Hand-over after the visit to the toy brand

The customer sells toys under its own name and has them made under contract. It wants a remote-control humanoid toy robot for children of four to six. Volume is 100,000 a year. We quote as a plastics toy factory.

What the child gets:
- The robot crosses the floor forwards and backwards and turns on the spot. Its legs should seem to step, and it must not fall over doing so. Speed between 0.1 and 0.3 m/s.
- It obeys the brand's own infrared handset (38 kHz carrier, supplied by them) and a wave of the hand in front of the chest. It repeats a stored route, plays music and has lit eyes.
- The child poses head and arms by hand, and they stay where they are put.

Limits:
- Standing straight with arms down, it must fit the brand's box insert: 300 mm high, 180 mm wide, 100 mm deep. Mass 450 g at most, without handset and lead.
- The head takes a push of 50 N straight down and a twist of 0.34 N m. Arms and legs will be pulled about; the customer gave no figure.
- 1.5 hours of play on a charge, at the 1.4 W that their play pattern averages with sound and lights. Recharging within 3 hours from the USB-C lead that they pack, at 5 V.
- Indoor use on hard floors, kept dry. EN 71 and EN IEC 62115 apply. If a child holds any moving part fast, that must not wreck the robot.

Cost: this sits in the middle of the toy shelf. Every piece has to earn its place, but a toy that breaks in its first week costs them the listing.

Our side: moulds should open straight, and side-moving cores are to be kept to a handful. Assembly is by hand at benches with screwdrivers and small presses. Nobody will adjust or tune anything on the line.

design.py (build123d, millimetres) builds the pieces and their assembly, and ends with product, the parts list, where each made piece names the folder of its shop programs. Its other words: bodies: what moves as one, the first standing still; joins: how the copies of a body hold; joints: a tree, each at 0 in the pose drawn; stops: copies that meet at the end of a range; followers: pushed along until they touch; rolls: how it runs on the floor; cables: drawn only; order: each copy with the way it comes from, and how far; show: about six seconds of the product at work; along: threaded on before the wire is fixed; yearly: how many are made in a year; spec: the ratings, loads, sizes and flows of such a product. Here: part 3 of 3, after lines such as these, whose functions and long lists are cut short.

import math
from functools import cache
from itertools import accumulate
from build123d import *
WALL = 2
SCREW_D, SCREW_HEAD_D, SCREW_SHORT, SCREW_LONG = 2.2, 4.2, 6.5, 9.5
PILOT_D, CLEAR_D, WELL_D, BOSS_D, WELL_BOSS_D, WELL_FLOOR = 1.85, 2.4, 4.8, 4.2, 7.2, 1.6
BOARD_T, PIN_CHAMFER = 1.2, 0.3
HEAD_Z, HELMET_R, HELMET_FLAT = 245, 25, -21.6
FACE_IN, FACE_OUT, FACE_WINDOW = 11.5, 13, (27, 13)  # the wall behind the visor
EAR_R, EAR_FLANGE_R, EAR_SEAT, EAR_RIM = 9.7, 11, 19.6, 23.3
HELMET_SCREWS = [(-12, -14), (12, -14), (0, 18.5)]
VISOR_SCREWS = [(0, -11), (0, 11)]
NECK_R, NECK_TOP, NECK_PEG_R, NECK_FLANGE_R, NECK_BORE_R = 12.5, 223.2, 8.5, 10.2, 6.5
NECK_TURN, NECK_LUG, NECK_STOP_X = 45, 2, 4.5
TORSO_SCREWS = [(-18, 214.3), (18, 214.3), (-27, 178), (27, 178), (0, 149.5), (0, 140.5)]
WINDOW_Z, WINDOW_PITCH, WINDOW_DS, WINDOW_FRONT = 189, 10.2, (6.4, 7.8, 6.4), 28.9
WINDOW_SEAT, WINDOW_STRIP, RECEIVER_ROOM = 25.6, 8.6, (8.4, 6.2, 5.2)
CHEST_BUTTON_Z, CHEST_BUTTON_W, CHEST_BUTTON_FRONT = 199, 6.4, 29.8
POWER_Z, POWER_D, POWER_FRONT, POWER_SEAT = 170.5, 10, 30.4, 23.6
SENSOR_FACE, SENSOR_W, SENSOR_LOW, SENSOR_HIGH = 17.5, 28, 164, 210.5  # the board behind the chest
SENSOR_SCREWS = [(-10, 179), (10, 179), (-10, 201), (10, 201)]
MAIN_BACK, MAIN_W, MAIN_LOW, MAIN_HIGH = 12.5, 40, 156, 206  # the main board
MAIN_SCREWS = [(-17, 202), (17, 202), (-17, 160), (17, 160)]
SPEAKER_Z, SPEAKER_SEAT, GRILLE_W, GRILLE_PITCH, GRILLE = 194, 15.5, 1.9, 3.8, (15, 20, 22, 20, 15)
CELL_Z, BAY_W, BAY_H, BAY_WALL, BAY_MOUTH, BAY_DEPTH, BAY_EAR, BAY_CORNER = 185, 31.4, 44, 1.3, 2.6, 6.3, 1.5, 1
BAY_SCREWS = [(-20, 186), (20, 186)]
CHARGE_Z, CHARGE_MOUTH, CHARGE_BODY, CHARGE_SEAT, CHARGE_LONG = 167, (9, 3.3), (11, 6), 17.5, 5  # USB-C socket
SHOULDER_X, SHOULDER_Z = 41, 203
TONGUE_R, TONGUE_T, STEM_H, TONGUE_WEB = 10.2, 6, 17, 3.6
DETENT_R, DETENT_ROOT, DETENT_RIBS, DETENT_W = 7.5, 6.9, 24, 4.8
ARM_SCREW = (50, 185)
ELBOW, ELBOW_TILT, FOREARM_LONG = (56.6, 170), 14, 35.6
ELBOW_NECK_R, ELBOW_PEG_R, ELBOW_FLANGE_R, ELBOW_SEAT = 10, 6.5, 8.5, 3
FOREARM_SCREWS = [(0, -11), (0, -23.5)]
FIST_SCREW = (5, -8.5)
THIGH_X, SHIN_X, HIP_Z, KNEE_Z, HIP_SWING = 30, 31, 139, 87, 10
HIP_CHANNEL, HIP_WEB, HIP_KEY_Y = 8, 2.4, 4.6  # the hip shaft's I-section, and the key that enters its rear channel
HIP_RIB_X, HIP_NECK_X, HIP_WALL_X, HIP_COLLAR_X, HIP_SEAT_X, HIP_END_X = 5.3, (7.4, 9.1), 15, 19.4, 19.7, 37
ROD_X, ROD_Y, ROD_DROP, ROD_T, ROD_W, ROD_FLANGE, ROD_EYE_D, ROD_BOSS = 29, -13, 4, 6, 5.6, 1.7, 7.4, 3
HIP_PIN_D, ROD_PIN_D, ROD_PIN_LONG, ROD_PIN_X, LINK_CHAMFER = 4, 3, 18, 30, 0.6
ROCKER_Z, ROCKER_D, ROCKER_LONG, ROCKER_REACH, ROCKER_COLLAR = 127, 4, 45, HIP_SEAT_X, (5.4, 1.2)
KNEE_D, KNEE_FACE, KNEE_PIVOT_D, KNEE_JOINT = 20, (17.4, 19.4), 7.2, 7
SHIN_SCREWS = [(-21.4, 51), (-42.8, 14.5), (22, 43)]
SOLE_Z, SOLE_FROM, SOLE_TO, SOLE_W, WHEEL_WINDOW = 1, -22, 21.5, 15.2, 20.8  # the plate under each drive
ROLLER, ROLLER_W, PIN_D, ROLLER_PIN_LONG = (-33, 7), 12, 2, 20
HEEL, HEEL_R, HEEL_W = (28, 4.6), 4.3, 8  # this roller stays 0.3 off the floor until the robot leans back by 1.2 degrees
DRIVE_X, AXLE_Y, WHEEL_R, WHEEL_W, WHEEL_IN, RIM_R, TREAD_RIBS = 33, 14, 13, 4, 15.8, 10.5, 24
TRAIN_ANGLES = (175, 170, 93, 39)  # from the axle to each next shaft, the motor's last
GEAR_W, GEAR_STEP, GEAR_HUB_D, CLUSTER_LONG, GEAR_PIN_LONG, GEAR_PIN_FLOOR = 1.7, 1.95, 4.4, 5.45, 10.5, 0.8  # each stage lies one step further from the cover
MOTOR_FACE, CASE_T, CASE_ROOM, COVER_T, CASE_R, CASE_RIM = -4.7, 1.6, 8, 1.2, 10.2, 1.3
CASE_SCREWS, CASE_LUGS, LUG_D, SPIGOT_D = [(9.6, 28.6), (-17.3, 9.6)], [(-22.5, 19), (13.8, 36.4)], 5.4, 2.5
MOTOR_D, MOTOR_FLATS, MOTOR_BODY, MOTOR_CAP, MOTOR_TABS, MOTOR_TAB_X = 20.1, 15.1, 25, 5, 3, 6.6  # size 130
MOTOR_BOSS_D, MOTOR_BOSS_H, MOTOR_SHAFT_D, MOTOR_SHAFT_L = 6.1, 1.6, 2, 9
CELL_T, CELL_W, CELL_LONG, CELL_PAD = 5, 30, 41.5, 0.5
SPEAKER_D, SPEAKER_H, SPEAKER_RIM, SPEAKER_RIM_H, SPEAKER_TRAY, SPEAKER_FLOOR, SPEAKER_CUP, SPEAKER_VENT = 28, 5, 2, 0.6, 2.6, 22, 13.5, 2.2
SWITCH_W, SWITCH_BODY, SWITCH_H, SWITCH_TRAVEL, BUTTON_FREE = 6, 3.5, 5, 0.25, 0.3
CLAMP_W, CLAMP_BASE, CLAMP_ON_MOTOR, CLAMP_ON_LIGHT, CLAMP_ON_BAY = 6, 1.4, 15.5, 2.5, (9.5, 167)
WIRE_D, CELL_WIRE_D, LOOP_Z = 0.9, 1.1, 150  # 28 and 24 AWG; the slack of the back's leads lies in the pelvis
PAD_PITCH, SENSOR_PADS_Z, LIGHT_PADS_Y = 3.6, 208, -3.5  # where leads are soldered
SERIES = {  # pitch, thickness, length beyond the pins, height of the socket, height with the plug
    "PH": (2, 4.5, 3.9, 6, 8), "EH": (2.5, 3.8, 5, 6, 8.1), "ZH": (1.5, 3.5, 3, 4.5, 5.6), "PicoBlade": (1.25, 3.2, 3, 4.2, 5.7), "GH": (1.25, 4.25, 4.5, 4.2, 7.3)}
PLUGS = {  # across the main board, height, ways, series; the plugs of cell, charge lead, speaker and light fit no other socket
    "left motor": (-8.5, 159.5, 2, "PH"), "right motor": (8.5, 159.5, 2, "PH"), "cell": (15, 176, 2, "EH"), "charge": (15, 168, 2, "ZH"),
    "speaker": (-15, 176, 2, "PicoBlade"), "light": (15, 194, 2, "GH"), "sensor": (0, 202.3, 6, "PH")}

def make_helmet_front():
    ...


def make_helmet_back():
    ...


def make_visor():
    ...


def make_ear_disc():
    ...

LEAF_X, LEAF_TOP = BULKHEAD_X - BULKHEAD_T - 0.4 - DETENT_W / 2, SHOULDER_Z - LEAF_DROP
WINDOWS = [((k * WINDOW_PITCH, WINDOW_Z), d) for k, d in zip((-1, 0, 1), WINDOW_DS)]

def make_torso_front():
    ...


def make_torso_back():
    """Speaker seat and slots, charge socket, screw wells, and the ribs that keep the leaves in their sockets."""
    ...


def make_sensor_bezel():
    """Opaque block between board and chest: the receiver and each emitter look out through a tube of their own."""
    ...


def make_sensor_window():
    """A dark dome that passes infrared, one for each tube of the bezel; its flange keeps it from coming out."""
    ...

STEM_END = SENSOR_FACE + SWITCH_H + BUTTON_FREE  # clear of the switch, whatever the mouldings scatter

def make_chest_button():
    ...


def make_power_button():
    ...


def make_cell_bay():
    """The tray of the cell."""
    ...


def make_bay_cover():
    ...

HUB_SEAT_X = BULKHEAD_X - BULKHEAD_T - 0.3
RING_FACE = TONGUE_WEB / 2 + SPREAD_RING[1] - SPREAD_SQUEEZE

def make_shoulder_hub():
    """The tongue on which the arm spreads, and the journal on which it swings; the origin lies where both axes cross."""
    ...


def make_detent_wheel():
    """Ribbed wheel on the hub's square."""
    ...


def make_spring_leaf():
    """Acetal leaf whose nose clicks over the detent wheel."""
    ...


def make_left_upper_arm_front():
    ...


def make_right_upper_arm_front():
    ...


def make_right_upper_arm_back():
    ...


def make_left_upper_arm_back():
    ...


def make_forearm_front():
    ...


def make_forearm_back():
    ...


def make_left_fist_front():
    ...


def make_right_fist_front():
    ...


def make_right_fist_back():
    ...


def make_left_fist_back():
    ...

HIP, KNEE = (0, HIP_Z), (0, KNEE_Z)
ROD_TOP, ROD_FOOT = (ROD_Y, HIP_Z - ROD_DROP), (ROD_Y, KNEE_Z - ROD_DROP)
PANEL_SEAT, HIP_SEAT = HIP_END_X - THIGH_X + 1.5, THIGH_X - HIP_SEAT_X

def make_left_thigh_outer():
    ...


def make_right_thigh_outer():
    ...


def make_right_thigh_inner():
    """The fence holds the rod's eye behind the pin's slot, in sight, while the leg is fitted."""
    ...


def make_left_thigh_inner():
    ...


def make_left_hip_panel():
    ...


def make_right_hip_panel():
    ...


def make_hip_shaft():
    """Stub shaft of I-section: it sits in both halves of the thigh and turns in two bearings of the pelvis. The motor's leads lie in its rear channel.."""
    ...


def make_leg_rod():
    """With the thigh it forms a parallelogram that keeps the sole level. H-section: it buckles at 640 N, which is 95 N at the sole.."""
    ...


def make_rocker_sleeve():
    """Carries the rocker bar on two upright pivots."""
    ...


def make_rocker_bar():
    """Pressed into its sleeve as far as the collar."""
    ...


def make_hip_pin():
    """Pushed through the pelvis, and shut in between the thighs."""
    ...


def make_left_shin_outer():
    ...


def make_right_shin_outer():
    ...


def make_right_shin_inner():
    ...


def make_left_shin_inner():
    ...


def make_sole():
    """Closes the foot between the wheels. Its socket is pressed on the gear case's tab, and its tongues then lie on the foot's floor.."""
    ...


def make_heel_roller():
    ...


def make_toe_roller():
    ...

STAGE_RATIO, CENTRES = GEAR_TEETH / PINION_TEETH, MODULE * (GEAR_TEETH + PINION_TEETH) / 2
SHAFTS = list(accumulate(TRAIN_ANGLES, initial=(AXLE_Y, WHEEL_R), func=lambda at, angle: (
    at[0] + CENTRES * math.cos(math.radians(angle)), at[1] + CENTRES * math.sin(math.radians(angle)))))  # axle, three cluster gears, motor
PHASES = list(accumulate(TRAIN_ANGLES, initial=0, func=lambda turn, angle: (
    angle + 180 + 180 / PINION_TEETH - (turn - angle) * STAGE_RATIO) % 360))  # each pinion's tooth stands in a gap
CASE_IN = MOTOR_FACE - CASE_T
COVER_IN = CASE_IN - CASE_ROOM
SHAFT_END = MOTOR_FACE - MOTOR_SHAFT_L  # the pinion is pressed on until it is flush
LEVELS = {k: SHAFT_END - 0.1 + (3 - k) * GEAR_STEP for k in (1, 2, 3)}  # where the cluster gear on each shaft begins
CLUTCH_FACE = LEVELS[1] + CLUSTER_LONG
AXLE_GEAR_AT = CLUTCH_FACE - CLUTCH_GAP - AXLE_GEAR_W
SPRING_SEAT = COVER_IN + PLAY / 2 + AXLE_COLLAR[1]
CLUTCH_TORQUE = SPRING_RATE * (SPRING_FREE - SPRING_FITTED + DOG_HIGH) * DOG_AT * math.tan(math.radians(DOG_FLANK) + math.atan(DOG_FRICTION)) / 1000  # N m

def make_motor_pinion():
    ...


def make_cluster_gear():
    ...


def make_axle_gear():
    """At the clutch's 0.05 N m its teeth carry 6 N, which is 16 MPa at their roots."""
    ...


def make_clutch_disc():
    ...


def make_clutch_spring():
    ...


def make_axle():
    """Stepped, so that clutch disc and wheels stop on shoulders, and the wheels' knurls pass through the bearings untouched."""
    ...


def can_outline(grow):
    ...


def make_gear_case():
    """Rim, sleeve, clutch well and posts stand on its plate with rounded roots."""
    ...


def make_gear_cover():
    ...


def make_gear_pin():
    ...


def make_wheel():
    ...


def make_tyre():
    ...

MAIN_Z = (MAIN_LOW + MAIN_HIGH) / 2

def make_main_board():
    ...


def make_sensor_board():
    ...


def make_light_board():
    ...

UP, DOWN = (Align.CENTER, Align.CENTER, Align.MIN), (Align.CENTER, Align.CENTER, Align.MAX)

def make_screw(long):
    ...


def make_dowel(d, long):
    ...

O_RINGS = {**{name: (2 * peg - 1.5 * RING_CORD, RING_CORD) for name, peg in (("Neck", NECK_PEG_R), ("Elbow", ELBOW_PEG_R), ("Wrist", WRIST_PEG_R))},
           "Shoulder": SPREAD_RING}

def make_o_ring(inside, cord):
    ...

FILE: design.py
def make_cable_clamp():
    """Two jaws on an adhesive base grip a pair of leads that run along Y."""
    with BuildPart() as clamp:
        Box(CLAMP_W, CLAMP_W, CLAMP_BASE, align=UP)
        with Locations((0, 0, CLAMP_BASE)):
            Box(2 * WIRE_D + 1.8, CLAMP_W - 2, WIRE_D + 0.9, align=UP)
            Box(2 * WIRE_D + 0.2, CLAMP_W, WIRE_D + 0.1, align=UP, mode=Mode.SUBTRACT)
            Box(0.6, CLAMP_W, 3, align=UP, mode=Mode.SUBTRACT)
    return clamp.part


def make_motor():
    with BuildPart() as motor:
        extrude(can_outline(0), amount=MOTOR_CAP - MOTOR_BODY)
        fillet(motor.faces().sort_by(Axis.Z)[-1].edges(), 0.9)
        extrude(can_outline(-0.5).moved(Pos(0, 0, MOTOR_CAP - MOTOR_BODY)), amount=-MOTOR_CAP)  # end cap
        Cylinder(MOTOR_BOSS_D / 2, MOTOR_BOSS_H, align=UP)
        Cylinder(MOTOR_SHAFT_D / 2 + 0.02, 2 * MOTOR_BOSS_H + 2, mode=Mode.SUBTRACT)
        with Locations((0, 0, -MOTOR_BODY)):
            Cylinder(MOTOR_BOSS_D / 2, MOTOR_TABS / 2, align=DOWN)  # rear bearing
            with Locations((-MOTOR_TAB_X, 0), (MOTOR_TAB_X, 0)):
                Box(0.4, 2, MOTOR_TABS, align=DOWN)  # terminals
    return motor.part


def make_motor_shaft():
    with BuildPart() as shaft:
        with Locations((0, 0, -MOTOR_BOSS_H - 0.9)):
            Cylinder(MOTOR_SHAFT_D / 2, MOTOR_SHAFT_L + MOTOR_BOSS_H + 0.9, align=UP)
        chamfer(shaft.edges().group_by(Axis.Z)[-1], 0.2)
    return shaft.part


def make_capacitor():
    """A ceramic disc whose legs reach the motor's terminals."""
    leg = MOTOR_TAB_X - 0.2
    with BuildPart() as capacitor:
        with BuildSketch(Plane.XY.offset(0.6)):
            with BuildLine():
                Polyline((-leg, 1), (-leg, -1), (-1.5, -5.6), (1.5, -5.6), (leg, -1), (leg, 1), (leg - 0.5, 1), (leg - 0.5, -0.8), (1.3, -5.1), (-1.3, -5.1),
                         (0.5 - leg, -0.8), (0.5 - leg, 1), close=True)
            make_face()
        extrude(amount=0.5)
        with Locations((0, -5.4, 0.1)):
            Cylinder(2, 1.6, align=UP)
    return capacitor.part


def make_cell():
    with BuildPart() as cell:
        with Locations((0, 2.25)):
            Box(CELL_W, CELL_LONG - 4.5, CELL_T, align=UP)
        fillet(cell.edges().filter_by(Axis.Y), 0.3 * CELL_T)
        with Locations((0, 2.25 - CELL_LONG / 2, CELL_T / 2)):
            Box(CELL_W - 1.5, 4.5, 3.6)  # protection board under tape
    return cell.part


def make_cell_pad():
    with BuildPart() as pad:
        Box(CELL_W - 6, CELL_LONG - 12, CELL_PAD, align=UP)
    return pad.part


def make_speaker_basket():
    a, b, g = SPEAKER_D / 2 - SPEAKER_RIM - 0.8, SPEAKER_FLOOR / 2, -SPEAKER_RIM_H
    with BuildPart() as basket:
        with BuildSketch(Plane.XZ):  # 0.5 mm sheet, pressed to a tray with a flat rim
            with BuildLine():
                Polyline((0, -SPEAKER_TRAY), (b, -SPEAKER_TRAY), (a, g), (SPEAKER_D / 2, g), (SPEAKER_D / 2, g - 0.5), (a + 0.5, g - 0.5), (b + 0.4, -SPEAKER_TRAY - 0.5), (0, -SPEAKER_TRAY - 0.5), close=True)
            make_face()
        revolve(axis=Axis.Z)
        with PolarLocations((SPEAKER_CUP + SPEAKER_FLOOR) / 4, 6):
            Cylinder(SPEAKER_VENT / 2, 100, mode=Mode.SUBTRACT)
        with Locations((0, 0, -SPEAKER_H)):
            Cylinder(SPEAKER_CUP / 2, SPEAKER_H - SPEAKER_TRAY, align=(Align.CENTER, Align.CENTER, Align.MIN))  # the magnet in its cup
        fillet(basket.edges().group_by(Axis.Z)[0], 0.5)
    return basket.part


def make_speaker_cone():
    a, g, c = SPEAKER_D / 2 - SPEAKER_RIM, -SPEAKER_RIM_H, SPEAKER_CUP * 0.36
    roll, low = 0.07 * SPEAKER_D, -SPEAKER_TRAY + 0.6
    with BuildPart() as cone:
        with BuildSketch(Plane.XZ):  # rim, roll, cone and dome: one curve drawn twice, 0.25 mm apart
            with BuildLine():
                for up in (0, 0.25):
                    Line((a - 0.02, g + up), (a - 0.8, g + up))
                    ThreePointArc((a - 0.8, g + up), (a - 0.8 - roll / 2, g + up + 0.1 * roll), (a - 0.8 - roll, g + up))
                    Line((a - 0.8 - roll, g + up), (c, low + up))
                    ThreePointArc((c, low + up), (c / 2, low + up + 0.19 * c), (0, low + up + 0.25 * c))
                Line((a - 0.02, g), (a - 0.02, g + 0.25))
                Line((0, low + 0.25 * c), (0, low + 0.25 * c + 0.25))
            make_face()
        revolve(axis=Axis.Z)
    return cone.part


def make_speaker_gasket():
    with BuildPart() as gasket:
        Cylinder(SPEAKER_D / 2, SPEAKER_RIM_H, align=(Align.CENTER, Align.CENTER, Align.MAX))
        Cylinder(SPEAKER_D / 2 - SPEAKER_RIM, SPEAKER_RIM_H, align=(Align.CENTER, Align.CENTER, Align.MAX), mode=Mode.SUBTRACT)
    return gasket.part


def make_speaker_terminals():
    wide = (SPEAKER_FLOOR - SPEAKER_CUP) / 2 - 0.6
    with BuildPart() as terminals:
        with Locations((0, -(SPEAKER_FLOOR + SPEAKER_CUP) / 4, -SPEAKER_TRAY - 0.5)):
            Box(SPEAKER_CUP * 0.38, wide, 0.6, align=(Align.CENTER, Align.CENTER, Align.MAX))
        with Locations((-SPEAKER_CUP * 0.1, -(SPEAKER_FLOOR + SPEAKER_CUP) / 4, -SPEAKER_TRAY - 1.1), (SPEAKER_CUP * 0.1, -(SPEAKER_FLOOR + SPEAKER_CUP) / 4, -SPEAKER_TRAY - 1.1)):
            Cylinder(min(wide, SPEAKER_CUP * 0.2) * 0.4, 0.2, align=(Align.CENTER, Align.CENTER, Align.MAX))  # solder
    return terminals.part


def make_charge_socket():
    with BuildPart() as socket:
        Box(*CHARGE_BODY, CHARGE_LONG, align=DOWN)
        with BuildSketch():
            SlotOverall(*CHARGE_MOUTH)
        extrude(amount=2.6)
        with BuildSketch(Plane.XY.offset(2.6)):  # USB-C mouth and tongue
            SlotOverall(8.34, 2.56)
            Rectangle(6.7, 0.7, mode=Mode.SUBTRACT)
        extrude(amount=-6.2, mode=Mode.SUBTRACT)
    return socket.part


def make_switch():
    with BuildPart() as switch:
        Box(SWITCH_W, SWITCH_W, SWITCH_BODY, align=UP)
        with Locations((0, 0, SWITCH_BODY)):
            Cylinder(1.85, 2.6, mode=Mode.SUBTRACT)
        with GridLocations(7.5, 4.5, 2, 2):
            Box(1.5, 0.7, 0.3, align=UP)  # terminals
    return switch.part


def make_switch_plunger():
    with BuildPart() as plunger:
        with Locations((0, 0, SWITCH_H)):
            Cylinder(1.75, SWITCH_H - SWITCH_BODY + 1.3 - SWITCH_TRAVEL, align=DOWN)
    return plunger.part


def make_connector(ways, series):
    """A keyed socket with its plug in it."""
    pitch, thick, ends, socket, high = SERIES[series]
    wide = pitch * (ways - 1) + ends
    with BuildPart() as connector:
        Box(wide, thick, socket, align=UP)
        Box(wide - 0.3, thick - 1, high, align=UP)
        with Locations((0, thick / 2, socket)):
            Box(1, 1, socket + 1, mode=Mode.SUBTRACT)  # keyway
    return connector.part


# ---------------------------------------------------------------- where the pieces lie

SIDES = ("left", "right")
TURN = Rot(0, 180, 0)
FRONT = Location(Plane.XZ)
BACK = FRONT * TURN
HEAD = FRONT * Pos(0, HEAD_Z)
MAIN = BACK * Pos(0, 0, -MAIN_BACK)
SPEAKER = BACK * Pos(0, SPEAKER_Z, SPEAKER_SEAT)
HANDS = (Location(), TURN)  # a symmetric piece on the left, and turned round on the right
ELBOWS = [FRONT * Pos(s * ELBOW[0], ELBOW[1]) * Rot(0, 0, s * ELBOW_TILT) for s in (1, -1)]
WRISTS = [elbow * Pos(0, -FOREARM_LONG) for elbow in ELBOWS]
THIGHS, SHINS, DRIVES = ([Location(Plane.YZ.offset(s * x)) for s in (1, -1)] for x in (THIGH_X, SHIN_X, DRIVE_X))
MOTORS = [drive * Pos(*SHAFTS[-1], MOTOR_FACE) * TURN for drive in DRIVES]
CLUSTERS = [Pos(*SHAFTS[k], LEVELS[k]) * Rot(0, 0, PHASES[k]) for k in (1, 2, 3)]
WHEELS = [drive * Pos(*SHAFTS[0]) * hand * Pos(0, 0, WHEEL_IN + WHEEL_W / 2) for drive in DRIVES for hand in HANDS[::-1]]  # their gates face away from the gear case

CLAMPS = [*[motor * Pos(0, MOTOR_FLATS / 2, -CLAMP_ON_MOTOR) * Rot(-90, 0, 180) for motor in MOTORS], HEAD * Pos(0, CLAMP_ON_LIGHT, FACE_IN - BOARD_T) * TURN,
          *[BACK * Pos(s * CLAMP_ON_BAY[0], CLAMP_ON_BAY[1], BAY_MOUTH + BAY_DEPTH + BAY_WALL) * Rot(0, 0, 180) for s in (1, -1)]]
BUTTONS = {"chest": CHEST_BUTTON_Z, "power": POWER_Z}


def across(y, z, x=0):
    """Frames whose Z points outward, at x on the left and on the right."""
    return [Location(Plane.YZ) * Pos(y, z) * hand * Pos(0, 0, x) for hand in HANDS]


def from_behind(frame, places, floor=WELL_FLOOR):
    """Screws whose heads lie on the -Z side of a frame."""
    return [frame * Pos(*at, -floor) * TURN for at in places]


if __name__ == "__main__":
    short, long, gear_pin, roller_pin = make_screw(SCREW_SHORT), make_screw(SCREW_LONG), make_gear_pin(), make_dowel(PIN_D, ROLLER_PIN_LONG)
    ear, hub, detent, leaf = make_ear_disc(), make_shoulder_hub(), make_detent_wheel(), make_spring_leaf()
    forearm_front, forearm_back, hip_shaft, rod, roller = make_forearm_front(), make_forearm_back(), make_hip_shaft(), make_leg_rod(), make_toe_roller()
    case, cover, pinion, cluster, axle_gear = make_gear_case(), make_gear_cover(), make_motor_pinion(), make_cluster_gear(), make_axle_gear()
    axle, wheel, tyre, motor, shaft, capacitor = make_axle(), make_wheel(), make_tyre(), make_motor(), make_motor_shaft(), make_capacitor()
    sole, switch, plunger, two_way = make_sole(), make_switch(), make_switch_plunger(), make_connector(2, "PH")
    neck_ring, elbow_ring, wrist_ring, shoulder_ring = (make_o_ring(*sizes) for sizes in O_RINGS.values())
    clamp, window, heel_roller, rod_pin = make_cable_clamp(), make_sensor_window(), make_heel_roller(), make_dowel(ROD_PIN_D, ROD_PIN_LONG)
    clutch_disc, clutch_spring = make_clutch_disc(), make_clutch_spring()
    assembly = Compound(children=[
        FRONT * make_torso_front(),  # Torso front-1
        BACK * make_torso_back(),  # Torso back-1
        *[at * short for at in from_behind(FRONT, TORSO_SCREWS)],  # Torso screw
        FRONT * Pos(0, WINDOW_Z, WINDOW_SEAT) * make_sensor_bezel(),  # Sensor bezel-1
        *[FRONT * Pos(*at, WINDOW_SEAT) * window for at, _ in WINDOWS],  # Sensor window
        FRONT * Pos(0, CHEST_BUTTON_Z, WINDOW_SEAT) * make_chest_button(),  # Chest button-1
        FRONT * Pos(0, POWER_Z, POWER_SEAT) * make_power_button(),  # Power button-1
        FRONT * Pos(0, WINDOW_Z, SENSOR_FACE - BOARD_T) * make_sensor_board(),  # Sensor board-1
        *[FRONT * Pos(0, z, SENSOR_FACE) * switch for z in BUTTONS.values()],  # Tact switch
        *[FRONT * Pos(0, z, SENSOR_FACE) * plunger for z in BUTTONS.values()],  # Switch plunger
        *[at * short for at in from_behind(FRONT, SENSOR_SCREWS, BOARD_T - SENSOR_FACE)],  # Sensor board screw
        MAIN * Pos(0, MAIN_Z) * make_main_board(),  # Main board-1
        *[MAIN * Pos(x, z, BOARD_T) * two_way for x, z, *kind in PLUGS.values() if kind == [2, "PH"]],  # Two-way connector
        MAIN * Pos(*PLUGS["cell"][:2], BOARD_T) * make_connector(*PLUGS["cell"][2:]),  # Cell connector-1
        MAIN * Pos(*PLUGS["charge"][:2], BOARD_T) * make_connector(*PLUGS["charge"][2:]),  # Charge connector-1
        MAIN * Pos(*PLUGS["speaker"][:2], BOARD_T) * make_connector(*PLUGS["speaker"][2:]),  # Speaker connector-1
        MAIN * Pos(*PLUGS["light"][:2], BOARD_T) * make_connector(*PLUGS["light"][2:]),  # Light connector-1
        MAIN * Pos(*PLUGS["sensor"][:2], BOARD_T) * make_connector(*PLUGS["sensor"][2:]),  # Six-way connector-1
        *[at * short for at in from_behind(FRONT, MAIN_SCREWS, BOARD_T - MAIN_BACK)],  # Main board screw
        SPEAKER * make_speaker_basket(),  # Speaker basket-1
        SPEAKER * make_speaker_cone(),  # Speaker cone-1
        SPEAKER * make_speaker_gasket(),  # Speaker gasket-1
        SPEAKER * make_speaker_terminals(),  # Speaker terminals-1
        BACK * Pos(0, CHARGE_Z, CHARGE_SEAT) * make_charge_socket(),  # Charge socket-1
        BACK * Pos(0, CELL_Z, BAY_MOUTH) * make_cell_bay(),  # Cell bay-1
        BACK * Pos(0, CELL_Z, BAY_MOUTH + BAY_DEPTH - CELL_PAD) * make_cell_pad(),  # Cell pad-1
        BACK * Pos(0, CELL_Z, BAY_MOUTH + BAY_DEPTH - CELL_PAD - CELL_T) * make_cell(),  # Cell-1
        BACK * Pos(0, CELL_Z, BAY_MOUTH - BAY_WALL) * make_bay_cover(),  # Bay cover-1
        *[at * long for at in from_behind(BACK, BAY_SCREWS, BAY_WALL - BAY_MOUTH)],  # Bay screw

        HEAD * make_helmet_front(),  # Helmet front-1
        HEAD * TURN * make_helmet_back(),  # Helmet back-1
        *[at * short for at in from_behind(HEAD, HELMET_SCREWS)],  # Helmet screw
        HEAD * make_visor(),  # Visor-1
        HEAD * Pos(0, 0, FACE_IN - BOARD_T) * make_light_board(),  # Light board-1
        *[at * long for at in from_behind(HEAD, VISOR_SCREWS, BOARD_T - FACE_IN)],  # Visor screw
        *[at * ear for at in across(0, HEAD_Z, EAR_SEAT)],  # Ear disc
        Pos(0, 0, NECK_TOP - WALL / 2) * neck_ring,  # Neck O-ring-1

        *[FRONT * hand * Pos(SHOULDER_X, SHOULDER_Z) * hub for hand in HANDS],  # Shoulder hub
        *[FRONT * Pos(s * SHOULDER_X, SHOULDER_Z, (TONGUE_WEB / 2 + RING_FACE) / 2) * shoulder_ring for s in (1, -1)],  # Shoulder O-ring
        *[at * TURN * detent for at in across(0, SHOULDER_Z, HUB_SEAT_X)],  # Detent wheel
        *[at * TURN * short for at in across(0, SHOULDER_Z, HUB_SEAT_X - DETENT_W)],  # Detent screw
        *[Location(Plane.YZ.offset(s * LEAF_X)) * Pos(0, LEAF_TOP) * leaf for s in (1, -1)],  # Spring leaf
        FRONT * make_left_upper_arm_front(),  # Left upper arm front-1
        BACK * make_left_upper_arm_back(),  # Left upper arm back-1
        FRONT * make_right_upper_arm_front(),  # Right upper arm front-1
        BACK * make_right_upper_arm_back(),  # Right upper arm back-1
        *[at * short for at in from_behind(FRONT, [(s * SHOULDER_X, SHOULDER_Z) for s in (1, -1)], TONGUE_T / 2 + WELL_FLOOR)],  # Shoulder screw
        *[at * short for at in from_behind(FRONT, [(s * ARM_SCREW[0], ARM_SCREW[1]) for s in (1, -1)])],  # Upper arm screw
        *[elbow * forearm_front for elbow in ELBOWS],  # Forearm front
        *[elbow * TURN * forearm_back for elbow in ELBOWS],  # Forearm back
        *[at * short for elbow in ELBOWS for at in from_behind(elbow, FOREARM_SCREWS)],  # Forearm screw
        *[elbow * Pos(0, ELBOW_SEAT + WALL / 2) * Rot(90, 0, 0) * elbow_ring for elbow in ELBOWS],  # Elbow O-ring
        *[wrist * Pos(0, WALL / 2) * Rot(90, 0, 0) * wrist_ring for wrist in WRISTS],  # Wrist O-ring
        WRISTS[0] * make_left_fist_front(),  # Left fist front-1
        WRISTS[0] * TURN * make_left_fist_back(),  # Left fist back-1
        WRISTS[1] * make_right_fist_front(),  # Right fist front-1
        WRISTS[1] * TURN * make_right_fist_back(),  # Right fist back-1
        *[at * short for wrist, s in zip(WRISTS, (1, -1)) for at in from_behind(wrist, [(s * FIST_SCREW[0], FIST_SCREW[1])])],  # Fist screw

        across(0, ROCKER_Z)[0] * make_rocker_sleeve(),  # Rocker sleeve-1
        across(0, ROCKER_Z)[0] * make_rocker_bar(),  # Rocker bar-1
        across(*ROD_TOP)[0] * make_hip_pin(),  # Hip pin-1
        *[FRONT * hand * Pos(*HIP) * hip_shaft for hand in HANDS],  # Hip shaft
        THIGHS[0] * make_left_thigh_outer(),  # Left thigh outer-1
        THIGHS[0] * TURN * make_left_thigh_inner(),  # Left thigh inner-1
        THIGHS[1] * TURN * make_right_thigh_outer(),  # Right thigh outer-1
        THIGHS[1] * make_right_thigh_inner(),  # Right thigh inner-1
        THIGHS[0] * make_left_hip_panel(),  # Left hip panel-1
        THIGHS[1] * TURN * make_right_hip_panel(),  # Right hip panel-1
        *[at * long for at in across(*HIP, THIGH_X + PANEL_SEAT + WELL_FLOOR)],  # Hip screw
        *[at * TURN * short for at in across(*KNEE, THIGH_X + KNEE_JOINT - WELL_FLOOR)],  # Knee screw
        *[at * rod for at in across(*ROD_FOOT, ROD_X)],  # Leg rod
        *[at * rod_pin for at in across(*ROD_FOOT, ROD_PIN_X - ROD_PIN_LONG / 2)],  # Rod pin
        SHINS[0] * make_left_shin_outer(),  # Left shin outer-1
        SHINS[0] * TURN * make_left_shin_inner(),  # Left shin inner-1
        SHINS[1] * TURN * make_right_shin_outer(),  # Right shin outer-1
        SHINS[1] * make_right_shin_inner(),  # Right shin inner-1
        *[across(*at, SHIN_X - WELL_FLOOR)[k] * TURN * short for k in (0, 1) for at in SHIN_SCREWS],  # Shin screw
        *[Pos(s * DRIVE_X, (SOLE_FROM + SOLE_TO) / 2, SOLE_Z + 0.05) * sole for s in (1, -1)],  # Sole
        *[shin * Pos(*ROLLER) * roller for shin in SHINS],  # Toe roller
        *[shin * Pos(*HEEL) * heel_roller for shin in SHINS],  # Heel roller
        *[shin * Pos(*at, -ROLLER_PIN_LONG / 2) * roller_pin for shin in SHINS for at in (ROLLER, HEEL)],  # Roller pin

        *[drive * case for drive in DRIVES],  # Gear case
        *[drive * cover for drive in DRIVES],  # Gear cover
        *[at * short for drive in DRIVES for at in from_behind(drive, CASE_SCREWS, COVER_T - COVER_IN)],  # Gear cover screw
        *[at * motor for at in MOTORS],  # Motor
        *[at * shaft for at in MOTORS],  # Motor shaft
        *[drive * Pos(*SHAFTS[-1], MOTOR_FACE + MOTOR_BODY) * capacitor for drive in DRIVES],  # Motor capacitor
        *[at * clamp for at in CLAMPS],  # Cable clamp
        *[drive * Pos(*SHAFTS[-1], SHAFT_END) * Rot(0, 0, PHASES[-1]) * pinion for drive in DRIVES],  # Motor pinion
        *[drive * Pos(*SHAFTS[k], level + CLUSTER_LONG / 2) * gear_pin for drive in DRIVES for k, level in LEVELS.items()],  # Gear pin
        *[drive * at * cluster for drive in DRIVES for at in CLUSTERS],  # Cluster gear
        *[drive * Pos(*SHAFTS[0], AXLE_GEAR_AT) * axle_gear for drive in DRIVES],  # Axle gear
        *[drive * Pos(*SHAFTS[0], CLUTCH_FACE) * clutch_disc for drive in DRIVES],  # Clutch disc
        *[drive * Pos(*SHAFTS[0], SPRING_SEAT) * clutch_spring for drive in DRIVES],  # Clutch spring
        *[drive * Pos(*SHAFTS[0]) * axle for drive in DRIVES],  # Axle
        *[at * wheel for at in WHEELS],  # Wheel
        *[at * tyre for at in WHEELS],  # Tyre
    ])


# ---------------------------------------------------------------- product

def made(name, material, finish, **more):
    return {name: {"folder": name.lower().replace(" ", "_"), "material": material, "finish": finish, **more}}


def bought(name, what, **more):
    return {name: {"bought": what, **more}}


def copies(name, count, first=1):
    return [f"{name}-{k}" for k in range(first, first + count)]


WHITE, BLUE, IVORY, BLACK = "#f6f6f6 plastic", "#1c5fd2 plastic", "#ece6d2 plastic", "#0c0c0e plastic"
MOTOR, SWITCH = "small brushed DC motor 130, 3 to 6 V, 6550 rpm and 3.5 mN m stall at 3 V, knurled shaft", "tactile switch 6 x 6 x 5, surface mount, 1.6 N"
LOUDSPEAKER = "small loudspeaker 28 x 5, 8 ohm, 0.5 W"
HANDED_WHITE = ("upper arm front", "upper arm back", "thigh outer", "thigh inner", "shin outer", "shin inner")
PIECES = [
    *[made(name, "ABS", WHITE) for name in ("Torso front", "Torso back", "Helmet front", "Helmet back", "Forearm front", "Forearm back", "Sole")],
    *[made(f"{side} {name}", "ABS", WHITE) for side in ("Left", "Right") for name in HANDED_WHITE],
    *[made(f"{side} {name}", "ABS", BLUE) for side in ("Left", "Right") for name in ("fist front", "fist back", "hip panel")],
    *[made(name, "ABS", BLUE) for name in ("Ear disc", "Chest button", "Power button")], made("Shoulder hub", "acetal (POM)", BLUE),
    made("Visor", "PC", BLACK), made("Sensor window", "PC", BLACK), made("Sensor bezel", "ABS", "#1a1a1c plastic"),
    *[made(name, "ABS", "grey plastic") for name in ("Cell bay", "Bay cover", "Wheel")],
    *[made(name, "acetal (POM)", "grey plastic") for name in ("Gear case", "Gear cover")],
    *[made(name, "acetal (POM)", IVORY) for name in ("Detent wheel", "Hip shaft", "Leg rod", "Rocker sleeve", "Toe roller", "Heel roller")],
    *[made(name, "acetal (POM)", IVORY) for name in ("Motor pinion", "Cluster gear", "Axle gear", "Clutch disc")], made("Clutch spring", "spring steel", "steel"),
    made("Spring leaf", "acetal (POM)", IVORY, flexible=True), made("Tyre", "TPE", "black rubber"),
    *[made(name, "cold-heading steel C10C", "zinc steel") for name in ("Gear pin", "Axle")],
    *[made(name, "bolt steel 23MnB4", "zinc steel") for name in ("Rocker bar", "Hip pin")],
    *[made(f"{name} board", "FR4", "green") for name in ("Main", "Sensor", "Light")],
    *[bought(f"{name} screw", f"TAPPING {SCREW_D}x{SCREW_SHORT}") for name in (
        "Torso", "Sensor board", "Main board", "Helmet", "Detent", "Shoulder", "Upper arm", "Forearm", "Fist", "Knee", "Shin", "Gear cover")],
    *[bought(f"{name} screw", f"TAPPING {SCREW_D}x{SCREW_LONG}") for name in ("Bay", "Visor", "Hip")],
    bought("Roller pin", f"ISO2338 {PIN_D}x{ROLLER_PIN_LONG}"), bought("Rod pin", f"ISO2338 {ROD_PIN_D}x{ROD_PIN_LONG}"),
    *[bought(f"{name} O-ring", f"ORING {inside:g}x{cord}") for name, (inside, cord) in O_RINGS.items()],
    bought("Cable clamp", "self-adhesive cable clamp 6 x 6, for two 0.9 mm leads", material="pa6", finish="white plastic", grams=0.07),
    bought("Motor", MOTOR, material="steel", finish="zinc steel", grams=16.6), bought("Motor shaft", MOTOR, material="steel", finish="steel", grams=0.27),
    bought("Motor capacitor", "ceramic disc capacitor 100 nF 50 V", material="ceramic", finish="orange paint", grams=0.15),
    bought("Cell", "lithium polymer pouch cell 503040, 3.7 V, 600 mAh, 5C (3 A) discharge, with 4 A protection board and thermistor",
           material="foil pouch, lithium polymer", finish="silver foil", grams=13),
    bought("Cell pad", "double-sided foam tape 24 x 30 x 0.5", material="foam", finish="black foam", grams=0.05),
    bought("Speaker basket", LOUDSPEAKER, material="zinc steel", finish="zinc steel", grams=5.2),
    bought("Speaker cone", LOUDSPEAKER, material="paper or polyester film", finish="black", grams=0.16, flexible=True),
    bought("Speaker gasket", LOUDSPEAKER, material="grey board", finish="grey", grams=0.08),
    bought("Speaker terminals", LOUDSPEAKER, material="epoxy board with solder pads", finish="green", grams=0.03),
    bought("Charge socket", "USB-C charging socket for two wires, 5 V 1 A, with 5.1 k pull-downs", material="steel, pa6", finish="steel", grams=0.8),
    bought("Tact switch", SWITCH, material="pa6", finish="black plastic", grams=0.25), bought("Switch plunger", SWITCH, material="pom", finish="grey plastic", grams=0.03),
    bought("Two-way connector", "JST PH socket with plug, 2 ways, 2 A", material="pa6", finish="white plastic", grams=0.25),
    bought("Cell connector", "JST EH socket with plug, 2 ways, 3 A", material="pa6", finish="white plastic", grams=0.3),
    bought("Charge connector", "JST ZH socket with plug, 2 ways, 1 A", material="pa6", finish="white plastic", grams=0.12),
    bought("Speaker connector", "Molex PicoBlade socket with plug, 2 ways, 1 A", material="pa6", finish="white plastic", grams=0.1),
    bought("Light connector", "JST GH socket with latching plug, 2 ways, 1 A", material="pa6", finish="white plastic", grams=0.15),
    bought("Six-way connector", "JST PH socket with plug, 6 ways, 2 A", material="pa6", finish="white plastic", grams=0.6),
]

X, Y, Z = (1, 0, 0), (0, 1, 0), (0, 0, 1)
TO_RIGHT, TO_FRONT, TO_FLOOR = (-1, 0, 0), (0, -1, 0), (0, 0, -1)
SHOULDER_SWING, SHOULDER_SPREAD = [-94, 96], [-3, 93]  # until the arm meets the yoke, or the forearm the hip panel
BUTTON_TRAVEL = BUTTON_FREE + SWITCH_TRAVEL
GEAR_RATIO = STAGE_RATIO ** len(TRAIN_ANGLES)
MOTOR_RPM, MOTOR_RATED, MOTOR_STALL, TRAIN_EFFICIENCY = 7600, 0.0007, 0.0035, 0.7  # rpm and N m; of the cell's 3.7 V, 3.5 reach it running and 3 at stall


def hinge(name, on, moves, at, axis, **more):
    return {"name": name, "type": "hinge", "on": on, "moves": moves, "at": list(at), "axis": list(axis), **more}


def put(pieces, way=None, travel=30):
    return {"put": pieces if isinstance(pieces, list) else [pieces], **({"from": list(way), "travel": travel} if way else {})}


def stretch_on(ring):
    return {"put": [ring], "in_place": "opened"}  # an O-ring stays closed, and is stretched over its peg's flange


def arm(k):
    """Bodies, joints and order of one arm."""
    side, s, n = SIDES[k], 1 - 2 * k, k + 1
    upper, fist = ([f"{side.title()} {name} {half}-1" for half in ("front", "back")] for name in ("upper arm", "fist"))
    hub, detent, front, back = f"Shoulder hub-{n}", f"Detent wheel-{n}", f"Forearm front-{n}", f"Forearm back-{n}"
    shoulder_ring, elbow_ring, wrist_ring = (f"{name} O-ring-{n}" for name in ("Shoulder", "Elbow", "Wrist"))
    forearm_screws, along, pivot = copies("Forearm screw", 2, 2 * k + 1), Plane(ELBOWS[k]).y_dir, (s * SHOULDER_X, 0, SHOULDER_Z)
    return {
        "bodies": {f"{side} shoulder": [hub, detent, f"Detent screw-{n}", shoulder_ring], f"{side} upper arm": [*upper, f"Shoulder screw-{n}", f"Upper arm screw-{n}"],
                   f"{side} forearm": [front, back, *forearm_screws, elbow_ring], f"{side} fist": [*fist, f"Fist screw-{n}", wrist_ring]},
        "joints": [hinge(f"{side} shoulder swing", "torso", f"{side} shoulder", pivot, X, range=SHOULDER_SWING, holds_by=[f"Spring leaf-{n}", detent]),
                   hinge(f"{side} shoulder spread", f"{side} shoulder", f"{side} upper arm", pivot, (0, -s, 0), range=SHOULDER_SPREAD, holds_by=[shoulder_ring, upper[0]]),
                   hinge(f"{side} elbow", f"{side} upper arm", f"{side} forearm", ELBOWS[k].position, along, holds_by=[elbow_ring, upper[0]]),
                   hinge(f"{side} wrist", f"{side} forearm", f"{side} fist", WRISTS[k].position, along, holds_by=[wrist_ring, front])],
        "stops": [*[{"joint": f"{side} shoulder swing", "at": at, "between": pair} for at, pair in zip(SHOULDER_SWING, ([upper[0], "Torso front-1"], [upper[1], "Torso back-1"]))],
                  {"joint": f"{side} shoulder spread", "at": SHOULDER_SPREAD[1], "between": [upper[0], "Torso front-1"]}],
        "joins": [[f"Spring leaf-{n}", "Torso front-1", "press"]],  # wedged in a tapered socket, and kept there by a rib of the back
        "bends": [[f"Spring leaf-{n}", detent]],
        "order": [
            {"group": f"{side} fist", "steps": [put(fist[0]), put(fist[1], Y), put(f"Fist screw-{n}", Y), stretch_on(wrist_ring)]},
            {"group": f"{side} forearm", "steps": [put(front), put(f"@{side} fist", Y), put(back, Y), put(forearm_screws, Y), stretch_on(elbow_ring)]},
            {"group": f"{side} arm", "steps": [put(upper[0]), put(f"@{side} forearm", Y), put(shoulder_ring, Y), put(hub, Y), put(upper[1], Y),
                                               put([f"Shoulder screw-{n}", f"Upper arm screw-{n}"], Y), put(detent, (-s, 0, 0)), put(f"Detent screw-{n}", (-s, 0, 0))]},
        ],
    }


def leg(k):
    """Bodies, joints, gearing and order of one leg with its drive."""
    side, s, n = SIDES[k], 1 - 2 * k, k + 1
    thigh, shin = ([f"{side.title()} {name} {half}-1" for half in ("outer", "inner")] for name in ("thigh", "shin"))
    case, cover, motor, shaft, pinion, axle, axle_gear, rod, roller, hip_shaft, capacitor, clamp = (f"{name}-{n}" for name in (
        "Gear case", "Gear cover", "Motor", "Motor shaft", "Motor pinion", "Axle", "Axle gear", "Leg rod", "Toe roller", "Hip shaft", "Motor capacitor", "Cable clamp"))
    disc, spring, heel, rod_pin, sole = (f"{name}-{n}" for name in ("Clutch disc", "Clutch spring", "Heel roller", "Rod pin", "Sole"))
    clusters, pins, shin_screws = (copies(name, 3, 3 * k + 1) for name in ("Cluster gear", "Gear pin", "Shin screw"))
    wheels, tyres, cover_screws, roller_pins = (copies(name, 2, 2 * k + 1) for name in ("Wheel", "Tyre", "Gear cover screw", "Roller pin"))
    train, gears, inward = [f"{side} {name}" for name in ("wheels", "gear 3", "gear 2", "gear 1", "rotor")], [axle_gear, *clusters, pinion], (-s, 0, 0)
    swing, outward, panel = [-HIP_SWING, HIP_SWING], (s, 0, 0), f"{side.title()} hip panel-1"
    return {
        "bodies": {f"{side} thigh": [*thigh, hip_shaft, panel, f"Hip screw-{n}", f"Knee screw-{n}"],
                   f"{side} shin": [*shin, *shin_screws, case, cover, *cover_screws, motor, capacitor, clamp, *pins, *roller_pins, rod_pin, sole],
                   f"{side} rod": [rod], f"{side} roller": [roller], f"{side} heel roller": [heel],
                   train[0]: [axle, axle_gear, disc, spring, *wheels, *tyres],  # the clutch stands engaged, and slips only when a wheel is held
                   **{body: [gear] for body, gear in zip(train[1:], clusters)}, train[-1]: [shaft, pinion]},
        # The hip swings freely: the foot's wheels pull the leg to and fro
        "joints": [hinge(f"{side} hip", "torso", f"{side} thigh", (s * HIP_WALL_X, *HIP), X, range=swing, holds_by="load"),
                   hinge(f"{side} knee", f"{side} thigh", f"{side} shin", (s * SHIN_X, *KNEE), X),
                   hinge(f"{side} rod", f"{side} shin", f"{side} rod", (s * ROD_X, *ROD_FOOT), X),
                   hinge(f"{side} roller", f"{side} shin", f"{side} roller", (s * SHIN_X, *ROLLER), X),
                   hinge(f"{side} heel roller", f"{side} shin", f"{side} heel roller", (s * SHIN_X, *HEEL), X),
                   *[hinge(body, f"{side} shin", body, (s * DRIVE_X + CASE_IN, *at), X) for body, at in zip(train, SHAFTS)]],
        "stops": [{"joint": f"{side} hip", "at": at, "between": [thigh[1], "Hip pin-1"]} for at in swing],
        "loops": [{"between": ["torso", f"{side} rod"], "at": [s * ROD_X, *ROD_TOP], "axis": X},
                  {"type": "slot", "between": [f"{side} thigh", "rocker"], "at": [s * ROCKER_REACH, 0, ROCKER_Z], "axis": X, "along": [s * (HIP_Z - ROCKER_Z), 0, ROCKER_REACH]}],
        "couples": [{"follows": train[i + 1], "drive": train[i], "ratio": -STAGE_RATIO, "between": [gears[i + 1], gears[i]]} for i in range(len(TRAIN_ANGLES))],
        "drives": [{"joint": train[0], "by": [motor, shaft], "rated": round(MOTOR_RATED * GEAR_RATIO * TRAIN_EFFICIENCY, 3),
                    "peak": round(min(MOTOR_STALL * GEAR_RATIO * TRAIN_EFFICIENCY, CLUTCH_TORQUE), 3), "speed": round(6 * MOTOR_RPM / GEAR_RATIO), "brake": False}],
        "joins": [[pinion, shaft, "press"], [capacitor, motor, "solder"], [clamp, motor, "glue"], *[[pin, case, "press"] for pin in pins],
                  *[[hub, axle, "press"] for hub in (disc, *wheels)], [motor, case, "press"], [sole, case, "press"],
                  *[[tyre, wheel, "snap"] for tyre, wheel in zip(tyres, wheels)]],  # the whole tyre stretches over the ridge and stays taut
        "order": [
            {"group": f"{side} axle", "steps": [put(axle), put(spring, X, 40), put(axle_gear, X), put(disc, X)]},
            {"group": f"{side} drive", "steps": [
                put(case), put([motor, shaft], X), put(capacitor, X), put(clamp, Z), put(pinion, TO_RIGHT), put(pins, TO_RIGHT),
                put(f"@{side} axle", TO_RIGHT, 45), *[put(gear, TO_RIGHT) for gear in clusters], put(cover, TO_RIGHT), put(cover_screws, TO_RIGHT),
                put(wheels[0], TO_RIGHT), put(tyres[0], TO_RIGHT), put(wheels[1], X), put(tyres[1], X), put(sole, TO_FLOOR)]},
            {"group": f"{side} lower leg", "steps": [
                put(shin[0]), put(f"@{side} drive", inward, 60), put([*roller_pins, rod_pin], inward), put([roller, heel, rod], inward), put(shin[1], inward, 40), put(shin_screws, inward)]},
            {"group": f"{side} leg", "steps": [  # the rod's eye is laid into its fence while the thigh is open
                put(thigh[1]), put(f"@{side} lower leg", outward, 60), put(thigh[0], outward, 40), put(f"Knee screw-{n}", inward, 40),
                put(hip_shaft, inward, 40), put(panel, outward), put(f"Hip screw-{n}", outward)]},
        ],
    }


def gathered(key):
    return [item for limb in LIMBS for item in limb.get(key, [])]


def wire(colour, *points, d=WIRE_D):
    return {"d": d, "finish": f"{colour} pvc", "through": [[body, list(at), list(way)] for body, at, way in points]}


def plug(name, pin):
    """Where a lead leaves its plug on the main board."""
    x, z, ways, series = PLUGS[name]
    pitch, *_, high = SERIES[series]
    return "torso", (-x - pitch * (pin - (ways - 1) / 2), BOARD_T + high - MAIN_BACK, z), Y


def through_clamp(body, k, offset):
    """Where a lead enters and leaves a cable clamp."""
    return [(body, (CLAMPS[k] * Pos(offset * (WIRE_D / 2 + 0.03), end * CLAMP_W / 2, CLAMP_BASE + WIRE_D / 2 + 0.05)).position, -Plane(CLAMPS[k]).y_dir) for end in (1, -1)]


def motor_lead(k, pin):
    """Down the pelvis, along the hip shaft's channel, behind the rod, through the clamp and over the motor's end."""
    side, s, way = SIDES[k], 1 - 2 * k, 2 * pin - 1
    start, thigh, shin = plug(f"{side} motor", pin), f"{side} thigh", f"{side} shin"
    end, tab, channel = s * DRIVE_X + MOTOR_FACE + MOTOR_BODY, SHAFTS[-1][0] + way * MOTOR_TAB_X, HIP_KEY_Y - 1.2
    return wire(("red", "black")[pin], start, ("torso", (start[1][0], 0, start[1][2] - 3.5), TO_FLOOR), ("torso", (s * 11.5 + way * 0.6, 1.5, HIP_Z + 12), (0, 0.5, -1)),
                ("torso", (s * 11.2 + way * 0.6, 8.4, HIP_Z + 4), TO_FLOOR), (thigh, (s * (HIP_WALL_X + 1), channel + 1.6, HIP_Z - s * way * 0.6), (s, -0.5, 0)),
                (thigh, (s * (HIP_SEAT_X + 1), channel, HIP_Z - s * way * 0.6), (s, 0, 0)), (thigh, (s * (THIGH_X - 4), channel, HIP_Z - s * way * 0.6), (s, 0, 0)),
                (thigh, (s * THIGH_X + way * 0.6, 7.6, HIP_Z - 4), TO_FLOOR), (thigh, (s * 35 + way * 0.6, 2, HIP_Z - 18), TO_FLOOR),
                (thigh, (s * 35 + way * 0.6, -3, KNEE_Z + 20), TO_FLOOR),
                (shin, (s * 35 + way * 0.6, -5.8, KNEE_Z), TO_FLOOR), (shin, (s * 33 + way * 0.6, way, 62), TO_FLOOR), *through_clamp(shin, k, way),
                (shin, (end - 1.6, tab * 0.6, SHAFTS[-1][1] + 8.2), (2, way * 1.6, -1.4)), (shin, (end + 1.2, tab, SHAFTS[-1][1] + 3), TO_FLOOR),
                (shin, (end + 1.2, tab, SHAFTS[-1][1] + 1), TO_FLOOR))


def slack_loop(x):
    """Down into the pelvis and up again, so that a lead reaches its plug while the back lies beside the torso."""
    return [("torso", (x, y, z), way) for y, z, way in ((4.5, LOOP_Z + 5, TO_FLOOR), (4.5, LOOP_Z + 2, TO_FLOOR), (12.5, LOOP_Z + 2, Z), (12.5, LOOP_Z + 5, Z))]


def torso_leads(pin):
    """One lead of each pair to the cell, the charge socket, the speaker and the light board."""
    colour, step = ("red", "black")[pin], 2 * pin - 1
    over_plugs, behind = -0.2, BAY_MOUTH + BAY_DEPTH + BAY_WALL + 1
    cell, charge, speaker, light = (plug(name, pin) for name in ("cell", "charge", "speaker", "light"))
    return [
        wire(colour, cell, ("torso", (-8 - step, over_plugs, 171 + step), (1, 0, -1)), ("torso", (-step * 0.8, over_plugs, 162), (1, 0, -1)), *slack_loop(6.5 - step * 0.6),
             ("torso", (-1.5 * step, BAY_MOUTH + 3.3, CELL_Z - CELL_LONG / 2), Z), d=CELL_WIRE_D),
        wire(colour, charge, ("torso", (charge[1][0], over_plugs, charge[1][2] - 3.5), TO_FLOOR), *slack_loop(-CLAMP_ON_BAY[0] - 1 - step * 0.5), *through_clamp("torso", 3, step),
             ("torso", (-1.2 - step * 1.8, CHARGE_SEAT - 3.8, CHARGE_Z + CHARGE_BODY[1] / 2), TO_FLOOR)),
        wire(colour, speaker, ("torso", (speaker[1][0], over_plugs, speaker[1][2] - 3.5), TO_FLOOR), ("torso", (13 - step * 0.5, over_plugs, 162), TO_FLOOR),
             *slack_loop(CLAMP_ON_BAY[0] + 1 - step * 0.5), *through_clamp("torso", 4, step),
             ("torso", (-1.4 * step, behind, SPEAKER_Z - 15), Z), ("torso", (-1.4 * step, behind + 0.15, SPEAKER_Z - 9), Z)),
        wire(colour, light, ("torso", (light[1][0], over_plugs, light[1][2] + 3.5), Z), ("torso", (-3 - step * 0.6, 1, NECK_TOP - 8), Z),
             ("head", (0, step * 0.6, NECK_TOP + 6), Z), ("head", (step * 0.6, 0, HEAD_Z + CLAMP_ON_LIGHT + CLAMP_W / 2), Z), *through_clamp("head", 2, -step),
             ("head", (step * PAD_PITCH / 2, BOARD_T - FACE_IN, HEAD_Z + LIGHT_PADS_Y), (step * 0.5, -1, -1))),
    ]


def sensor_lead(pin):
    """Arches over the main board's upper edge, long enough to lift its plug."""
    start = plug("sensor", pin)
    x, y, z = start[1]
    return wire(("red", "black", "yellow", "white", "green", "blue")[pin], start, ("torso", (x, y + 3, z + 5), Z), ("torso", (x * 1.3, y - 3, SENSOR_PADS_Z + 4.5), TO_FRONT),
                ("torso", ((2.5 - pin) * PAD_PITCH, BOARD_T - SENSOR_FACE, SENSOR_PADS_Z), TO_FRONT))


LIMBS = [arm(0), arm(1), leg(0), leg(1)]
CONNECTORS = [*copies("Two-way connector", 2), "Cell connector-1", "Charge connector-1", "Speaker connector-1", "Light connector-1", "Six-way connector-1"]
HEAD_PIECES = ["Helmet front-1", "Helmet back-1", "Visor-1", "Light board-1", *copies("Ear disc", 2), *copies("Helmet screw", 3), *copies("Visor screw", 2),
               "Neck O-ring-1", "Cable clamp-3"]

product = {
    "name": "Remote-control humanoid toy robot",  # without the handset and the charging lead that it is sold with
    "yearly": 100000,
    "pieces": {name: entry for piece in PIECES for name, entry in piece.items()},
    "bodies": {
        "torso": ["Torso front-1", "Torso back-1"],
        "head": HEAD_PIECES,
        "rocker": ["Rocker sleeve-1", "Rocker bar-1"],
        **{f"{name} button": [f"{name.title()} button-1"] for name in BUTTONS},
        **{f"{name} switch": [f"Switch plunger-{k + 1}"] for k, name in enumerate(BUTTONS)},
        **{name: members for limb in LIMBS for name, members in limb["bodies"].items()},
    },
    "joins": [  # sensor windows and speaker rim are glued; cell pad and cable clamps are self-adhesive
        *[[window, "Sensor bezel-1", "glue"] for window in copies("Sensor window", 3)], ["Cable clamp-3", "Light board-1", "glue"],
        ["Rocker bar-1", "Rocker sleeve-1", "press"],
        ["Cell pad-1", "Cell bay-1", "glue"], ["Cell-1", "Cell pad-1", "glue"], ["Speaker gasket-1", "Torso back-1", "glue"],
        *[[clamp, "Cell bay-1", "glue"] for clamp in copies("Cable clamp", 2, 4)],
        *[[switch, "Sensor board-1", "solder"] for switch in copies("Tact switch", 2)], *[[socket, "Main board-1", "solder"] for socket in CONNECTORS],
        *gathered("joins"),
    ],

    "joints": [
        hinge("neck", "torso", "head", (0, 0, NECK_TOP), Z, range=[-NECK_TURN, NECK_TURN], holds_by=["Neck O-ring-1", "Torso front-1"]),
        hinge("rocker", "torso", "rocker", (0, 0, ROCKER_Z), Z),
        *[{"name": f"{name} {part}", "type": "slide", "on": "torso", "moves": f"{name} {part}", "at": [0, -STEM_END, z], "axis": Y, "range": [0, travel]}
          for name, z in BUTTONS.items() for part, travel in (("button", BUTTON_TRAVEL), ("switch", SWITCH_TRAVEL))],
        *gathered("joints"),
    ],
    "stops": [
        *[{"joint": "neck", "at": at, "between": ["Helmet front-1", "Torso front-1"]} for at in (-NECK_TURN, NECK_TURN)],
        *[{"joint": f"{name} button", "at": 0, "between": [f"{name.title()} button-1", "Torso front-1"]} for name in BUTTONS],
        *[{"joint": f"{name} switch", "at": SWITCH_TRAVEL, "between": [f"Switch plunger-{k + 1}", f"Tact switch-{k + 1}"]} for k, name in enumerate(BUTTONS)],
        *gathered("stops"),
    ],
    "followers": [{"joint": f"{name} switch", "between": [f"Switch plunger-{k + 1}", f"{name.title()} button-1"], "toward": -1} for k, name in enumerate(BUTTONS)],
    **{key: gathered(key) for key in ("loops", "couples", "bends", "drives")},
    "rolls": {"along": TO_FRONT, "wheels": [[f"{side} {name}", f"{piece}-{count * k + 1}"] for k, side in enumerate(SIDES) for name, piece, count in (("wheels", "Tyre", 2), ("roller", "Toe roller", 1))]},
    # Supply: the 3.7 V, 3 A cell, on the 3 A "cell" plug and through a resettable fuse against shorts: 0.4 A on average, 1.1 A with both clutches slipping.
    # The cell's own protection board reads its thermistor. 5 V USB, 0.3 A, reaches the charger on the "charge" plug.
    # Cell rail: an H-bridge of 4 A transistors for each motor on the "left motor" and "right motor" plugs, each with a resettable fuse that holds 0.5 A
    # and trips on the 1.1 A of a jammed motor; the amplifier to the "speaker" plug; a transistor that switches the eyes on the "light" plug.
    # 3.0 V rail, 0.1 A: controller and sound memory; the "sensor" lead to both buttons and, switched off in sleep, to emitters and receiver.
    # The controller reads the cell's voltage and the charger's state: the eyes pulse while it charges, stay lit when it is full, and blink when it is flat.
    # It ramps each motor up and down over 0.4 s (0.5 m/s2; the robot rocks on to its heel rollers at 1.4).
    # There are no brakes, encoders or stop button: the power button and a time-out switch the bridges off, and a motor runs out before it reverses.
    "cables": [*[motor_lead(k, pin) for k in (0, 1) for pin in (0, 1)], *torso_leads(0), *torso_leads(1), *[sensor_lead(pin) for pin in range(6)]],
    # Leads are laid as their pieces go in; a motor's come with their plug, which passes the thigh's socket before the hip shaft goes in beside them.
    # Each plug is drawn as one with its socket, though it goes in only when the back is put on
    "order": [
        *gathered("order"),
        {"group": "head", "steps": [put("Helmet front-1"), put("Visor-1", TO_FRONT), put("Light board-1", Y), put(copies("Visor screw", 2), Y), put(copies("Ear disc", 2), Y),
                                    put("Cable clamp-3", Y), put("Helmet back-1", Y), put(copies("Helmet screw", 3), Y), stretch_on("Neck O-ring-1")]},
        {"group": "sensors", "steps": [put("Sensor board-1"), put(["Tact switch-1", "Switch plunger-1"], TO_FRONT), put(["Tact switch-2", "Switch plunger-2"], TO_FRONT)]},
        {"group": "bezel", "steps": [put("Sensor bezel-1"), put(copies("Sensor window", 3), Y)]},
        {"group": "controller", "steps": [put("Main board-1"), put(CONNECTORS, Y)]},
        {"group": "rocker", "steps": [put("Rocker sleeve-1"), put("Rocker bar-1", X)]},
        {"group": "bay", "steps": [put("Cell bay-1"), put(copies("Cable clamp", 2, 4), Y)]},
        {"group": "back", "steps": [put("Torso back-1"), put([f"Speaker {part}-1" for part in ("basket", "cone", "gasket", "terminals")], TO_FRONT),
                                    put("Charge socket-1", TO_FRONT), put("@bay", TO_FRONT), put("Cell pad-1", TO_FRONT),
                                    put("Cell-1", TO_FRONT), put("Bay cover-1", TO_FRONT), put(copies("Bay screw", 2), TO_FRONT)]},
        put("Torso front-1"), put("@bezel", Y, 35), put(["Chest button-1", "Power button-1"], Y, 35), put("@sensors", Y),
        put(copies("Sensor board screw", 4), Y), put("@controller", Y), put(copies("Main board screw", 4), Y), put(copies("Spring leaf", 2), Y), put("Hip pin-1", X, 60),
        # Each finished leg is held straight and slid in: first its shaft enters the bearings, then the hip pin the rod's eye, and last the rocker bar its funnel.
        put("@rocker", Y), put("@left leg", X, 40), put("@right leg", TO_RIGHT, 40),
        put("@left arm", Y), put("@right arm", Y), put("@head", Y, 50), put("@back", Y), put(copies("Torso screw", len(TORSO_SCREWS)), Y),
    ],
    "show": [
        {"move": {"power button": BUTTON_TRAVEL}, "seconds": 0.2},
        {"light": True, "move": {"power button": 0, "neck": 35, "left shoulder swing": -75, "right shoulder spread": 60}, "seconds": 1},
        {"move": {"roll": 40, "left hip": -HIP_SWING, "neck": 0, "left elbow": 80, "right wrist": 80}, "seconds": 0.8},
        {"move": {"roll": 90, "left hip": HIP_SWING, "left shoulder swing": 30, "right shoulder spread": 0, "right shoulder swing": -75, "left elbow": 0}, "seconds": 1.2},
        {"move": {"roll": 140, "left hip": -HIP_SWING, "neck": -35, "left shoulder swing": 0, "left shoulder spread": 60, "right elbow": -80, "left wrist": -80}, "seconds": 1.2},
        {"move": {"roll": 300, "left hip": 0, "neck": 0, "left shoulder spread": 0, "right shoulder swing": 0, "right elbow": 0, "left wrist": 0, "right wrist": 0}, "seconds": 1.6},
    ],
    "spec": {"size": [160, 85, 270], "grams": 405, "volts": 3.7, "watts": 1.4, "run_hours": 1.5, "use": "toy, indoor",
             "loads": [{"on": "Helmet front-1", "newtons": 50, "way": TO_FLOOR}, {"joint": "neck", "newton_metres": 0.34}]},  # a child's hand
}
